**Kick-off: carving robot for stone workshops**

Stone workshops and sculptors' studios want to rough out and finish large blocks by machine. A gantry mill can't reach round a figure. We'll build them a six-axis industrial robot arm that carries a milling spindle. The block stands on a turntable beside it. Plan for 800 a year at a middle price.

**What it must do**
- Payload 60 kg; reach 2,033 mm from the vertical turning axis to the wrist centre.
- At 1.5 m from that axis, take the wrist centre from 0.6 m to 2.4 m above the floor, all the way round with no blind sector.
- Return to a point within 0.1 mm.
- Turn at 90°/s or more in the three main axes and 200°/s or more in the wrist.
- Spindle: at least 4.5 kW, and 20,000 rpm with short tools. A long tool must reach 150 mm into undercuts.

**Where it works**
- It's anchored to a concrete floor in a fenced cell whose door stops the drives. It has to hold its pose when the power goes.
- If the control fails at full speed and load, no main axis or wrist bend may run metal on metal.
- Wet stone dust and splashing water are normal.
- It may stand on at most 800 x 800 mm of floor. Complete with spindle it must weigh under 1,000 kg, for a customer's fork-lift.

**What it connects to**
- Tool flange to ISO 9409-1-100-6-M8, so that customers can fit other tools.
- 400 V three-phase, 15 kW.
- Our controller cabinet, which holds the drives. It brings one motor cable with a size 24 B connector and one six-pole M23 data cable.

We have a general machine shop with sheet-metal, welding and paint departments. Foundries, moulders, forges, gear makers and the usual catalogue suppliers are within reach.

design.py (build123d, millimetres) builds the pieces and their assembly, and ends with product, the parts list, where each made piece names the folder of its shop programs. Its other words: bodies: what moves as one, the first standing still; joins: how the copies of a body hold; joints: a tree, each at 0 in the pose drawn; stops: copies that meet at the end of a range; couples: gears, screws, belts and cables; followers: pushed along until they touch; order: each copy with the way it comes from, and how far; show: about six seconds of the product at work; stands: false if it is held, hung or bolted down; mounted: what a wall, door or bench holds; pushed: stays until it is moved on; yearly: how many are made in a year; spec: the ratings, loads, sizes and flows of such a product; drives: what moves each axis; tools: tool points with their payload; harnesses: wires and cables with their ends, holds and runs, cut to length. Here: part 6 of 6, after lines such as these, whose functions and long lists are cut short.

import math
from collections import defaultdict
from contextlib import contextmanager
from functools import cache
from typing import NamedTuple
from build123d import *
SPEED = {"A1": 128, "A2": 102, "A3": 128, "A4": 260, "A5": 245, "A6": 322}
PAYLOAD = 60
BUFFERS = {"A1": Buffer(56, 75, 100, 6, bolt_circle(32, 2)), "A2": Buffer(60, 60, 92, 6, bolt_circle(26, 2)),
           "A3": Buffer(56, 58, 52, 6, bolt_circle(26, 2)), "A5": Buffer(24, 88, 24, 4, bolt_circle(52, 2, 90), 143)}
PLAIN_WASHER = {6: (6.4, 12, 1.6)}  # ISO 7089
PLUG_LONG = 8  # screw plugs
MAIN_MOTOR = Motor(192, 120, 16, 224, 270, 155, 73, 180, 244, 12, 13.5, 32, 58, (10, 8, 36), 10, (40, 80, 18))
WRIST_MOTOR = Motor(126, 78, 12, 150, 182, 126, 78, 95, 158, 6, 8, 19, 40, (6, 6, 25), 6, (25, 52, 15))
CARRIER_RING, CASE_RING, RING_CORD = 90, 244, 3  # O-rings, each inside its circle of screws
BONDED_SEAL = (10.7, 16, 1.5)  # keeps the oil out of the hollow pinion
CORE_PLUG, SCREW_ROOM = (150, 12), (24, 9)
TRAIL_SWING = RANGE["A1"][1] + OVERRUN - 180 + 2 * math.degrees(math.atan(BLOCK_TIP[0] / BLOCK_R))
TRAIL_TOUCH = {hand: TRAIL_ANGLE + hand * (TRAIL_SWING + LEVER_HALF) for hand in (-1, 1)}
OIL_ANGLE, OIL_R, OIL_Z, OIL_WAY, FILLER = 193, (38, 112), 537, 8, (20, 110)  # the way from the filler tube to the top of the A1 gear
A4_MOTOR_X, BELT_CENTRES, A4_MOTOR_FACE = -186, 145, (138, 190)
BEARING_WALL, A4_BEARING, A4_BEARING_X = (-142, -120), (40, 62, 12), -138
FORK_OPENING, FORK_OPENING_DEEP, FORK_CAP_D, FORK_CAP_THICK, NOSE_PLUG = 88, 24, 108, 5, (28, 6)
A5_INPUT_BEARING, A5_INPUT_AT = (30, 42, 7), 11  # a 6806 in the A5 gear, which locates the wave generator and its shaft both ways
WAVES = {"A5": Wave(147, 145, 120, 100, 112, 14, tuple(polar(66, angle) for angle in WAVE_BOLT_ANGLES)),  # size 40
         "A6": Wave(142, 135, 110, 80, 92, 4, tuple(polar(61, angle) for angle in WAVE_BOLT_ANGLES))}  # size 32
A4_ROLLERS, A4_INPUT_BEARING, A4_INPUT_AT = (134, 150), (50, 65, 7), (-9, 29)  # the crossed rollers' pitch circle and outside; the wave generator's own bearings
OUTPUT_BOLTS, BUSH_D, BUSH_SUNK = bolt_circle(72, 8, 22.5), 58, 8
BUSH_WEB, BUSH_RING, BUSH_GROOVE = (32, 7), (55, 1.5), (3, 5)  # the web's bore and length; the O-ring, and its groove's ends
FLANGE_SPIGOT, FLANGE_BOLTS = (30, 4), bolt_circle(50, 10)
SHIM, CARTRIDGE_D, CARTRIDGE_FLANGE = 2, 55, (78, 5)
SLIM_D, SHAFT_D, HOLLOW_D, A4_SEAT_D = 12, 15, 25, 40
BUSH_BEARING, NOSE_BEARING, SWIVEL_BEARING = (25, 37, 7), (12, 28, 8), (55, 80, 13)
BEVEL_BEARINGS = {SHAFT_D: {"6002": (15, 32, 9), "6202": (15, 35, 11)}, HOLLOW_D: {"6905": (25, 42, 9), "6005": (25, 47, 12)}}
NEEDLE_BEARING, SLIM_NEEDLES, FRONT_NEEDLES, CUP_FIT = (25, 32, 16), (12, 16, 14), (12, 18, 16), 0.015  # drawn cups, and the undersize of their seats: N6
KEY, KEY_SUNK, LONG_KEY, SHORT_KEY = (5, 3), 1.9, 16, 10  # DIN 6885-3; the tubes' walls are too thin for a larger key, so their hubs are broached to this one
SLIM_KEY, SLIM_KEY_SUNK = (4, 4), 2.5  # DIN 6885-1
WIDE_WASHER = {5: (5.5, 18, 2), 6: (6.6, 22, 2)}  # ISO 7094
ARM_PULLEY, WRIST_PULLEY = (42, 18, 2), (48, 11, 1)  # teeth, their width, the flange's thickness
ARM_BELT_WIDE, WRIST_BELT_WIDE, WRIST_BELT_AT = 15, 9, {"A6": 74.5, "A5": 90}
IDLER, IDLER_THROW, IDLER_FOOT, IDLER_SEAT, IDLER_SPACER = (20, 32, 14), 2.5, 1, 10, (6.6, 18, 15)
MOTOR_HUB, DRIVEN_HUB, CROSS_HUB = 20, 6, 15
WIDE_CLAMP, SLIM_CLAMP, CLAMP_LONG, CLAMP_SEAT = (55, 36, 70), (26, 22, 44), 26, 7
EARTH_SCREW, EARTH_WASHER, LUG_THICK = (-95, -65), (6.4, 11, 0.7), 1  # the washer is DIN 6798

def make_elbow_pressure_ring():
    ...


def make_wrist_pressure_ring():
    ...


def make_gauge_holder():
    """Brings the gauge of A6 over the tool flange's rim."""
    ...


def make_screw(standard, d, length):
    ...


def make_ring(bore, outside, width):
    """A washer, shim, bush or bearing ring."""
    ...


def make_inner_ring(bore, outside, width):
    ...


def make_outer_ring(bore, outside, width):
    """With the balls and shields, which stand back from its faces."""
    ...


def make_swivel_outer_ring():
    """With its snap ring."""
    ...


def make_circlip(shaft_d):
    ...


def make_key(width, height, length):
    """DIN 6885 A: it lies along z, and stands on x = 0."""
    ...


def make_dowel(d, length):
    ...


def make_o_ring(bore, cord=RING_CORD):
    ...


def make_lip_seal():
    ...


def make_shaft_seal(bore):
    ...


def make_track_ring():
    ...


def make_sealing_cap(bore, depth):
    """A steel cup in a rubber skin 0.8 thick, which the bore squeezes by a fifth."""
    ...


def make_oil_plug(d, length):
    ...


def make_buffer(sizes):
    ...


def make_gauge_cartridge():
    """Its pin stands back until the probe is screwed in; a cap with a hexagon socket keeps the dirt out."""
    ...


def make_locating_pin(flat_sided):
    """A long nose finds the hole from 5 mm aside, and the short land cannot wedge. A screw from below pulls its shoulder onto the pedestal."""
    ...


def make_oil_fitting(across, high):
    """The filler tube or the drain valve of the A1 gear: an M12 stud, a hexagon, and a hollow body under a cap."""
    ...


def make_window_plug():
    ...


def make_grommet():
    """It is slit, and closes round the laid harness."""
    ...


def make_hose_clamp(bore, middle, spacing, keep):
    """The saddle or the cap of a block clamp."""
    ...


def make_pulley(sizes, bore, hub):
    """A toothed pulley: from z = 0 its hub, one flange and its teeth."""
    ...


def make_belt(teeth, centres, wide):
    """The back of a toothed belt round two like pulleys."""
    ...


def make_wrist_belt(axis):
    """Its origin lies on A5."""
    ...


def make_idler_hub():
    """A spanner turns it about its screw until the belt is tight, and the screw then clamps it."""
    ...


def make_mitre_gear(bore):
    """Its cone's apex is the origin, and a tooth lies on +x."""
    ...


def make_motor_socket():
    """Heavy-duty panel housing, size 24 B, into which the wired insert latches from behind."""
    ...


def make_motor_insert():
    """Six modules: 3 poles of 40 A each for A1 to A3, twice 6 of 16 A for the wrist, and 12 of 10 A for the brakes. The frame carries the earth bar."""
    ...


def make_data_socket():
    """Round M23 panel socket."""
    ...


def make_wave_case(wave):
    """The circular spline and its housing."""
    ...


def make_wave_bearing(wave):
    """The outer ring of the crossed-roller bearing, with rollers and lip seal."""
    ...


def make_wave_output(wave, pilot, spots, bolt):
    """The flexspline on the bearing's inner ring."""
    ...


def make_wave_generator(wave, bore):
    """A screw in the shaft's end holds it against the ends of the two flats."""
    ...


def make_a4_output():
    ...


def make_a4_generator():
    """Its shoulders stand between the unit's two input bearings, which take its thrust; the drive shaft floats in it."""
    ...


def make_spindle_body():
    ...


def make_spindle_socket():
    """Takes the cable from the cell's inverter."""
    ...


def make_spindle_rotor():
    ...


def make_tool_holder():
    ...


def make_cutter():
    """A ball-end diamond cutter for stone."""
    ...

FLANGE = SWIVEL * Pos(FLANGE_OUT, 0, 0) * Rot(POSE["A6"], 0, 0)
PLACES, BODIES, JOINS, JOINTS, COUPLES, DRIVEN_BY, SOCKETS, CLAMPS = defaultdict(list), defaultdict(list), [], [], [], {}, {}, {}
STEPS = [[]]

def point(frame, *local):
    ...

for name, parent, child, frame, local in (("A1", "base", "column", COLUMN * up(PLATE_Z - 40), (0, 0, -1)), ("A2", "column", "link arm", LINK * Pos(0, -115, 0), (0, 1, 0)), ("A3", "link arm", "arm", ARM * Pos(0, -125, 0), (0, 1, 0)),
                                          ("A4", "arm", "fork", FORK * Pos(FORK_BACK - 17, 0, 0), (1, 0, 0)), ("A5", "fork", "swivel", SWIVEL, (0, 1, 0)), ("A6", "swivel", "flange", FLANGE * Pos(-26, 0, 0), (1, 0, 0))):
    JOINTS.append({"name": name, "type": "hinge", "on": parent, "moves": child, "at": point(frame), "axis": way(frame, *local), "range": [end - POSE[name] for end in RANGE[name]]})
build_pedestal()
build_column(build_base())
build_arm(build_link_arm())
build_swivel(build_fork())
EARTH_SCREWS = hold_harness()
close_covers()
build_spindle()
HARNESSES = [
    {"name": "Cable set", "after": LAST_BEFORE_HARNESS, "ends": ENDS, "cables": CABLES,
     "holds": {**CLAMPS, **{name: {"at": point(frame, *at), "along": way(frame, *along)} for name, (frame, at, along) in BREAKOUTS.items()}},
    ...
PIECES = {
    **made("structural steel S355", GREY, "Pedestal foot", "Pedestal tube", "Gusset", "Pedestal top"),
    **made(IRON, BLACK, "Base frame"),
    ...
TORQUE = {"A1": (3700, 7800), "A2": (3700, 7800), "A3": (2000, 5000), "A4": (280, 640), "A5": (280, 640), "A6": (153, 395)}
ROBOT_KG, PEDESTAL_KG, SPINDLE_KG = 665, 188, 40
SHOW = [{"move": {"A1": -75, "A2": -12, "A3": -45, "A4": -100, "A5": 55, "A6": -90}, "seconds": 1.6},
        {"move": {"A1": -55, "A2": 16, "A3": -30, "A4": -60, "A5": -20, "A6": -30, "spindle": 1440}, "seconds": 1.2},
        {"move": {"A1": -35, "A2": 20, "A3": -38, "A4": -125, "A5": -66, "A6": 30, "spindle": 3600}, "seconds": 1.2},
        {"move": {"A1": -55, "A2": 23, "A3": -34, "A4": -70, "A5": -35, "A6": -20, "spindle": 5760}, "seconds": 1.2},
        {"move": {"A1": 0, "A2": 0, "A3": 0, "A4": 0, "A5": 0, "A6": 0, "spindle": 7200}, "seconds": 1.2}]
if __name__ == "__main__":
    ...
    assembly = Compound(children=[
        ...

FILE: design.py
        *[at * make_a4_output() for at in PLACES["A4 gear flexspline"]],  # A4 gear flexspline
        *[at * make_a4_generator() for at in PLACES["A4 gear wave generator"]],  # A4 gear wave generator
        *[at * make_wave_case(WAVES["A5"]) for at in PLACES["A5 gear case"]],  # A5 gear case
        *[at * make_wave_bearing(WAVES["A5"]) for at in PLACES["A5 gear bearing"]],  # A5 gear bearing
        *[at * make_wave_output(WAVES["A5"], BUSH_D, OUTPUT_BOLTS, 8) for at in PLACES["A5 gear flexspline"]],  # A5 gear flexspline
        *[at * make_wave_generator(WAVES["A5"], SLIM_D) for at in PLACES["A5 gear wave generator"]],  # A5 gear wave generator
        *[at * make_wave_case(WAVES["A6"]) for at in PLACES["A6 gear case"]],  # A6 gear case
        *[at * make_wave_bearing(WAVES["A6"]) for at in PLACES["A6 gear bearing"]],  # A6 gear bearing
        *[at * make_wave_output(WAVES["A6"], FLANGE_SPIGOT[0], FLANGE_BOLTS, 6) for at in PLACES["A6 gear flexspline"]],  # A6 gear flexspline
        *[at * make_wave_generator(WAVES["A6"], SHAFT_D) for at in PLACES["A6 gear wave generator"]],  # A6 gear wave generator
        *[at * make_mitre_gear(SHAFT_D) for at in PLACES["Mitre gear 15"]],  # Mitre gear 15
        *[at * make_mitre_gear(HOLLOW_D) for at in PLACES["Mitre gear 25"]],  # Mitre gear 25
        *[at * make_pulley(ARM_PULLEY, WRIST_MOTOR.shaft, MOTOR_HUB) for at in PLACES["Motor pulley"]],  # Motor pulley
        *[at * make_pulley(ARM_PULLEY, A4_SEAT_D, DRIVEN_HUB) for at in PLACES["A4 shaft pulley"]],  # A4 shaft pulley
        *[at * make_pulley(ARM_PULLEY, HOLLOW_D, DRIVEN_HUB) for at in PLACES["A5 shaft pulley"]],  # A5 shaft pulley
        *[at * make_pulley(WRIST_PULLEY, SHAFT_D, CROSS_HUB) for at in PLACES["Cross pulley"]],  # Cross pulley
        *[at * make_pulley(WRIST_PULLEY, HOLLOW_D, 0) for at in PLACES["Hollow shaft pulley"]],  # Hollow shaft pulley
        *[at * make_pulley(WRIST_PULLEY, SLIM_D, 0) for at in PLACES["A5 input pulley"]],  # A5 input pulley
        *[at * make_belt(ARM_PULLEY[0], BELT_CENTRES, ARM_BELT_WIDE) for at in PLACES["Arm belt"]],  # Arm belt
        *[at * make_wrist_belt("A5") for at in PLACES["A5 belt"]],  # A5 belt
        *[at * make_wrist_belt("A6") for at in PLACES["A6 belt"]],  # A6 belt
        *[at * make_inner_ring(*BEVEL_BEARINGS[SHAFT_D]["6002"]) for at in PLACES["Bearing 6002 inner"]],  # Bearing 6002 inner
        *[at * make_outer_ring(*BEVEL_BEARINGS[SHAFT_D]["6002"]) for at in PLACES["Bearing 6002 outer"]],  # Bearing 6002 outer
        *[at * make_inner_ring(*BEVEL_BEARINGS[SHAFT_D]["6202"]) for at in PLACES["Bearing 6202 inner"]],  # Bearing 6202 inner
        *[at * make_outer_ring(*BEVEL_BEARINGS[SHAFT_D]["6202"]) for at in PLACES["Bearing 6202 outer"]],  # Bearing 6202 outer
        *[at * make_inner_ring(*BEVEL_BEARINGS[HOLLOW_D]["6905"]) for at in PLACES["Bearing 6905 inner"]],  # Bearing 6905 inner
        *[at * make_outer_ring(*BEVEL_BEARINGS[HOLLOW_D]["6905"]) for at in PLACES["Bearing 6905 outer"]],  # Bearing 6905 outer
        *[at * make_inner_ring(*BEVEL_BEARINGS[HOLLOW_D]["6005"]) for at in PLACES["Bearing 6005 inner"]],  # Bearing 6005 inner
        *[at * make_outer_ring(*BEVEL_BEARINGS[HOLLOW_D]["6005"]) for at in PLACES["Bearing 6005 outer"]],  # Bearing 6005 outer
        *[at * make_inner_ring(*BUSH_BEARING) for at in PLACES["Bearing 6805 inner"]],  # Bearing 6805 inner
        *[at * make_outer_ring(*BUSH_BEARING) for at in PLACES["Bearing 6805 outer"]],  # Bearing 6805 outer
        *[at * make_inner_ring(*A4_BEARING) for at in PLACES["Bearing 6908 inner"]],  # Bearing 6908 inner
        *[at * make_outer_ring(*A4_BEARING) for at in PLACES["Bearing 6908 outer"]],  # Bearing 6908 outer
        *[at * make_ring(NEEDLE_BEARING[0] + 0.05, *NEEDLE_BEARING[1:]) for at in PLACES["Needle bearing"]],  # Needle bearing
        *[at * make_ring(SHAFT_D + 0.1, 21, SHIM) for at in PLACES["Shim 15"]],  # Shim 15
        *[at * make_ring(HOLLOW_D + 0.1, 30, SHIM) for at in PLACES["Shim 25"]],  # Shim 25
        *[at * make_circlip(SHAFT_D) for at in PLACES["Circlip 15"]],  # Circlip 15
        *[at * make_circlip(HOLLOW_D) for at in PLACES["Circlip 25"]],  # Circlip 25
        *[at * make_circlip(A4_SEAT_D) for at in PLACES["Circlip 40"]],  # Circlip 40
        *[at * make_key(*KEY, LONG_KEY) for at in PLACES["Long key"]],  # Long key
        *[at * make_key(*KEY, SHORT_KEY) for at in PLACES["Short key"]],  # Short key
        *[at * make_key(*MAIN_MOTOR.key) for at in PLACES["Main key"]],  # Main key
        *[at * make_locating_pin(False) for at in PLACES["Base dowel"]],  # Base dowel
        *[at * make_dowel(8, 20) for at in PLACES["Flange dowel"]],  # Flange dowel
        *[at * make_o_ring(CASE_RING) for at in PLACES["Case O-ring"]],  # Case O-ring
        *[at * make_o_ring(CARRIER_RING) for at in PLACES["Carrier O-ring"]],  # Carrier O-ring
        *[at * make_lip_seal() for at in PLACES["Input lip seal"]],  # Input lip seal
        *[at * make_sealing_cap(*CORE_PLUG) for at in PLACES["Core plug"]],  # Core plug
        *[at * make_motor_socket() for at in PLACES["Motor socket"]],  # Motor socket
        *[at * make_motor_insert() for at in PLACES["Motor socket insert"]],  # Motor socket insert
        *[at * make_data_socket() for at in PLACES["Data socket"]],  # Data socket
        *[at * make_spindle_body() for at in PLACES["Spindle body"]],  # Spindle body
        *[at * make_spindle_rotor() for at in PLACES["Spindle rotor"]],  # Spindle rotor
        *[at * make_tool_holder() for at in PLACES["Tool holder"]],  # Tool holder
        *[at * make_cutter() for at in PLACES["Cutter"]],  # Cutter
        *[at * make_spindle_socket() for at in PLACES["Spindle socket"]],  # Spindle socket
        *[at * make_screw("ISO4762", 6, 12) for at in PLACES["Earth stud screw"]],  # Earth stud screw
        *[at * make_ring(*EARTH_WASHER) for at in PLACES["Earth lock washer"]],  # Earth lock washer
        *[at * make_ring(*WIDE_WASHER[5]) for at in PLACES["Wide washer M5"]],  # Wide washer M5
        *[at * make_ring(*WIDE_WASHER[6]) for at in PLACES["Wide washer M6"]],  # Wide washer M6
        *[at * make_ring(*PLAIN_WASHER[6]) for at in PLACES["Washer M6"]],  # Washer M6
        *[at * make_hose_clamp(*WIDE_CLAMP, Keep.BOTTOM) for at in PLACES["Wide clamp saddle"]],  # Wide clamp saddle
        *[at * make_hose_clamp(*WIDE_CLAMP, Keep.TOP) for at in PLACES["Wide clamp cap"]],  # Wide clamp cap
        *[at * make_hose_clamp(*SLIM_CLAMP, Keep.BOTTOM) for at in PLACES["Slim clamp saddle"]],  # Slim clamp saddle
        *[at * make_hose_clamp(*SLIM_CLAMP, Keep.TOP) for at in PLACES["Slim clamp cap"]],  # Slim clamp cap
        *[at * make_ring(*BONDED_SEAL) for at in PLACES["Bonded seal"]],  # Bonded seal
        *[at * make_sealing_cap(*NOSE_PLUG) for at in PLACES["Nose plug"]],  # Nose plug
        *[at * make_grommet() for at in PLACES["Grommet"]],  # Grommet
        *[at * make_ring(SLIM_D + 0.05, *SLIM_NEEDLES[1:]) for at in PLACES["Slim needle bearing"]],  # Slim needle bearing
        *[at * make_ring(SLIM_D + 0.05, *FRONT_NEEDLES[1:]) for at in PLACES["Front needle bearing"]],  # Front needle bearing
        *[at * make_circlip(SLIM_D) for at in PLACES["Circlip 12"]],  # Circlip 12
        *[at * make_buffer(BUFFERS["A1"]) for at in PLACES["Stop buffer A1"]],  # Stop buffer A1
        *[at * make_buffer(BUFFERS["A2"]) for at in PLACES["Stop buffer A2"]],  # Stop buffer A2
        *[at * make_buffer(BUFFERS["A3"]) for at in PLACES["Stop buffer A3"]],  # Stop buffer A3
        *[at * make_buffer(BUFFERS["A5"]) for at in PLACES["Stop buffer A5"]],  # Stop buffer A5
        *[at * make_oil_plug(10, PLUG_LONG) for at in PLACES["Screw plug M10"]],  # Screw plug M10
        *[at * make_oil_plug(20, PLUG_LONG) for at in PLACES["Screw plug M20"]],  # Screw plug M20
        *[at * make_oil_fitting(15, 20) for at in PLACES["Drain valve"]],  # Drain valve
        *[at * make_oil_fitting(*FILLER) for at in PLACES["Filler tube"]],  # Filler tube
        *[at * make_gauge_cartridge() for at in PLACES["Gauge cartridge"]],  # Gauge cartridge
        *[at * make_window_plug() for at in PLACES["Window plug"]],  # Window plug
        *[at * make_locating_pin(True) for at in PLACES["Flat-sided base dowel"]],  # Flat-sided base dowel
        *[at * make_inner_ring(*NOSE_BEARING) for at in PLACES["Bearing 6001 inner"]],  # Bearing 6001 inner
        *[at * make_outer_ring(*NOSE_BEARING) for at in PLACES["Bearing 6001 outer"]],  # Bearing 6001 outer
        *[at * make_inner_ring(*SWIVEL_BEARING) for at in PLACES["Bearing 6911 inner"]],  # Bearing 6911 inner
        *[at * make_swivel_outer_ring() for at in PLACES["Bearing 6911 outer"]],  # Bearing 6911 outer
        *[at * make_shaft_seal(12) for at in PLACES["Lip seal 12"]],  # Lip seal 12
        *[at * make_shaft_seal(15) for at in PLACES["Lip seal 15"]],  # Lip seal 15
        *[at * make_shaft_seal(25) for at in PLACES["Lip seal 25"]],  # Lip seal 25
        *[at * make_shaft_seal(30) for at in PLACES["Lip seal 30"]],  # Lip seal 30
        *[at * make_track_ring() for at in PLACES["Seal track ring"]],  # Seal track ring
        *[at * make_o_ring(*BUSH_RING) for at in PLACES["Bush O-ring"]],  # Bush O-ring
        *[at * make_elbow_pressure_ring() for at in PLACES["Elbow pressure ring"]],  # Elbow pressure ring
        *[at * make_wrist_pressure_ring() for at in PLACES["Wrist pressure ring"]],  # Wrist pressure ring
        *[at * make_gauge_holder() for at in PLACES["Gauge holder"]],  # Gauge holder
        *[at * make_mitre_gear(SLIM_D) for at in PLACES["Mitre gear 12"]],  # Mitre gear 12
        *[at * make_idler_hub() for at in PLACES["Idler hub"]],  # Idler hub
        *[at * make_ring(IDLER[0] + 0.06, *IDLER[1:]) for at in PLACES["Idler roller"]],  # Idler roller
        *[at * make_ring(*IDLER_SPACER) for at in PLACES["Idler spacer"]],  # Idler spacer
        *[at * make_sealing_cap(*BUSH_WEB) for at in PLACES["Bush plug"]],  # Bush plug
        *[at * make_ring(A4_INPUT_BEARING[0] + 0.06, *A4_INPUT_BEARING[1:]) for at in PLACES["A4 gear input bearing"]],  # A4 gear input bearing
        *[at * make_ring(A5_INPUT_BEARING[0] + 0.06, *A5_INPUT_BEARING[1:]) for at in PLACES["A5 gear input bearing"]],  # A5 gear input bearing
        *[at * make_oil_plug(10, PLUG_LONG) for at in PLACES["A4 gear oil plug"]],  # A4 gear oil plug
        *[at * make_key(*SLIM_KEY, LONG_KEY) for at in PLACES["Long slim key"]],  # Long slim key
        *[at * make_key(*SLIM_KEY, SHORT_KEY) for at in PLACES["Short slim key"]],  # Short slim key
        *[at * make_screw("ISO10642", 4, 12) for at in PLACES["Countersunk screw M4x12"]],  # Countersunk screw M4x12
        *[at * make_screw("ISO10642", 6, 16) for at in PLACES["Countersunk screw M6x16"]],  # Countersunk screw M6x16
        *[at * make_screw("ISO10642", 8, 20) for at in PLACES["Countersunk screw M8x20"]],  # Countersunk screw M8x20
        *[at * make_screw("ISO4762", 3, 6) for at in PLACES["Cap screw M3x6"]],  # Cap screw M3x6
        *[at * make_screw("ISO4762", 5, 10) for at in PLACES["Cap screw M5x10"]],  # Cap screw M5x10
        *[at * make_screw("ISO4762", 5, 12) for at in PLACES["Cap screw M5x12"]],  # Cap screw M5x12
        *[at * make_screw("ISO4762", 6, 16) for at in PLACES["Cap screw M6x16"]],  # Cap screw M6x16
        *[at * make_screw("ISO4762", 6, 25) for at in PLACES["Cap screw M6x25"]],  # Cap screw M6x25
        *[at * make_screw("ISO4762", 6, 35) for at in PLACES["Cap screw M6x35"]],  # Cap screw M6x35
        *[at * make_screw("ISO4762", 6, 40) for at in PLACES["Cap screw M6x40"]],  # Cap screw M6x40
        *[at * make_screw("ISO4762", 6, 50) for at in PLACES["Cap screw M6x50"]],  # Cap screw M6x50
        *[at * make_screw("ISO4762", 6, 60) for at in PLACES["Cap screw M6x60"]],  # Cap screw M6x60
        *[at * make_screw("ISO4762", 8, 25) for at in PLACES["Cap screw M8x25"]],  # Cap screw M8x25
        *[at * make_screw("ISO4762", 8, 30) for at in PLACES["Cap screw M8x30"]],  # Cap screw M8x30
        *[at * make_screw("ISO4762", 8, 50) for at in PLACES["Cap screw M8x50"]],  # Cap screw M8x50
        *[at * make_screw("ISO4762", 10, 120) for at in PLACES["Cap screw M10x120"]],  # Cap screw M10x120
        *[at * make_screw("ISO4762", 10, 190) for at in PLACES["Cap screw M10x190"]],  # Cap screw M10x190
        *[at * make_screw("ISO4762", 12, 35) for at in PLACES["Cap screw M12x35"]],  # Cap screw M12x35
        *[at * make_screw("ISO4762", 12, 80) for at in PLACES["Cap screw M12x80"]],  # Cap screw M12x80
        *[at * make_screw("ISO4762", 16, 45) for at in PLACES["Cap screw M16x45"]],  # Cap screw M16x45
        *[at * make_screw("ISO4762", 20, 40) for at in PLACES["Cap screw M20x40"]],  # Cap screw M20x40
        *[at * make_screw("ISO10642", 10, 70) for at in PLACES["Countersunk screw M10x70"]],  # Countersunk screw M10x70
        *[at * make_screw("ISO7380", 5, 10) for at in PLACES["Button screw M5x10"]],  # Button screw M5x10
        *[at * make_screw("ISO4762", 3, 10) for at in PLACES["Cap screw M3x10"]],  # Cap screw M3x10
        *[at * make_screw("ISO4762", 4, 12) for at in PLACES["Cap screw M4x12"]],  # Cap screw M4x12
        *[at * make_screw("ISO4762", 5, 45) for at in PLACES["Cap screw M5x45"]],  # Cap screw M5x45
        *[at * make_screw("ISO4762", 16, 50) for at in PLACES["Cap screw M16x50"]],  # Cap screw M16x50
        *[at * make_screw("ISO7380", 5, 12) for at in PLACES["Button screw M5x12"]],  # Button screw M5x12
        *[at * make_screw("ISO10642", 4, 16) for at in PLACES["Countersunk screw M4x16"]],  # Countersunk screw M4x16
        *[at * make_screw("ISO7380", 6, 16) for at in PLACES["Button screw M6x16"]],  # Button screw M6x16
        *[at * make_screw("ISO4762", 6, 20) for at in PLACES["Cap screw M6x20"]],  # Cap screw M6x20
        *[at * make_screw("ISO7380", 4, 8) for at in PLACES["Button screw M4x8"]],  # Button screw M4x8
    ])

product = {
    "name": "Six-axis industrial robot, 60 kg, with pedestal and milling spindle",
    "yearly": 800,
    "pieces": PIECES,
    "bodies": BODIES,
    "joins": JOINS,
    "joints": JOINTS,  # the bare robot's ranges; with the spindle on, the controller keeps it off wrist and pedestal
    "couples": COUPLES,  # each axis by itself; A4 also turns the drives of A5 and A6, and A5 that of A6, which the controller takes out
    "stops": [{"joint": "trailing stop", "at": hand * TRAIL_SWING, "between": ["Stop lever-1", f"Stop buffer A1-{number}"]} for number, hand in enumerate(TRAIL_TOUCH, 1)],
    "followers": [{"joint": "trailing stop", "between": ["Stop lever-1", "Stop block-1"], "pushed": True}],
    "drives": [*({"joint": axis, "by": DRIVEN_BY[axis], "rated": rated, "peak": peak, "speed": SPEED[axis], "brake": True, **({"with": "A4"} if axis in ("A5", "A6") else {})} for axis, (rated, peak) in TORQUE.items()),
               {"joint": "spindle", "by": DRIVEN_BY["spindle"], "rated": 4.4, "peak": 6, "speed": 144000}],
    "tools": [{"on": "Tool flange-1", "at": point(FLANGE), "payload_kg": PAYLOAD}],
    "harnesses": HARNESSES,
    "order": STEPS[0],
    "show": SHOW,
    "stands": False,
    "mounted": ["Pedestal foot-1"],
    "spec": {"grams": 1000 * (ROBOT_KG + PEDESTAL_KG + SPINDLE_KG), "volts": 400, "watts": 15000, "mates": [["Tool flange-1", "PCD 100"]]},
}
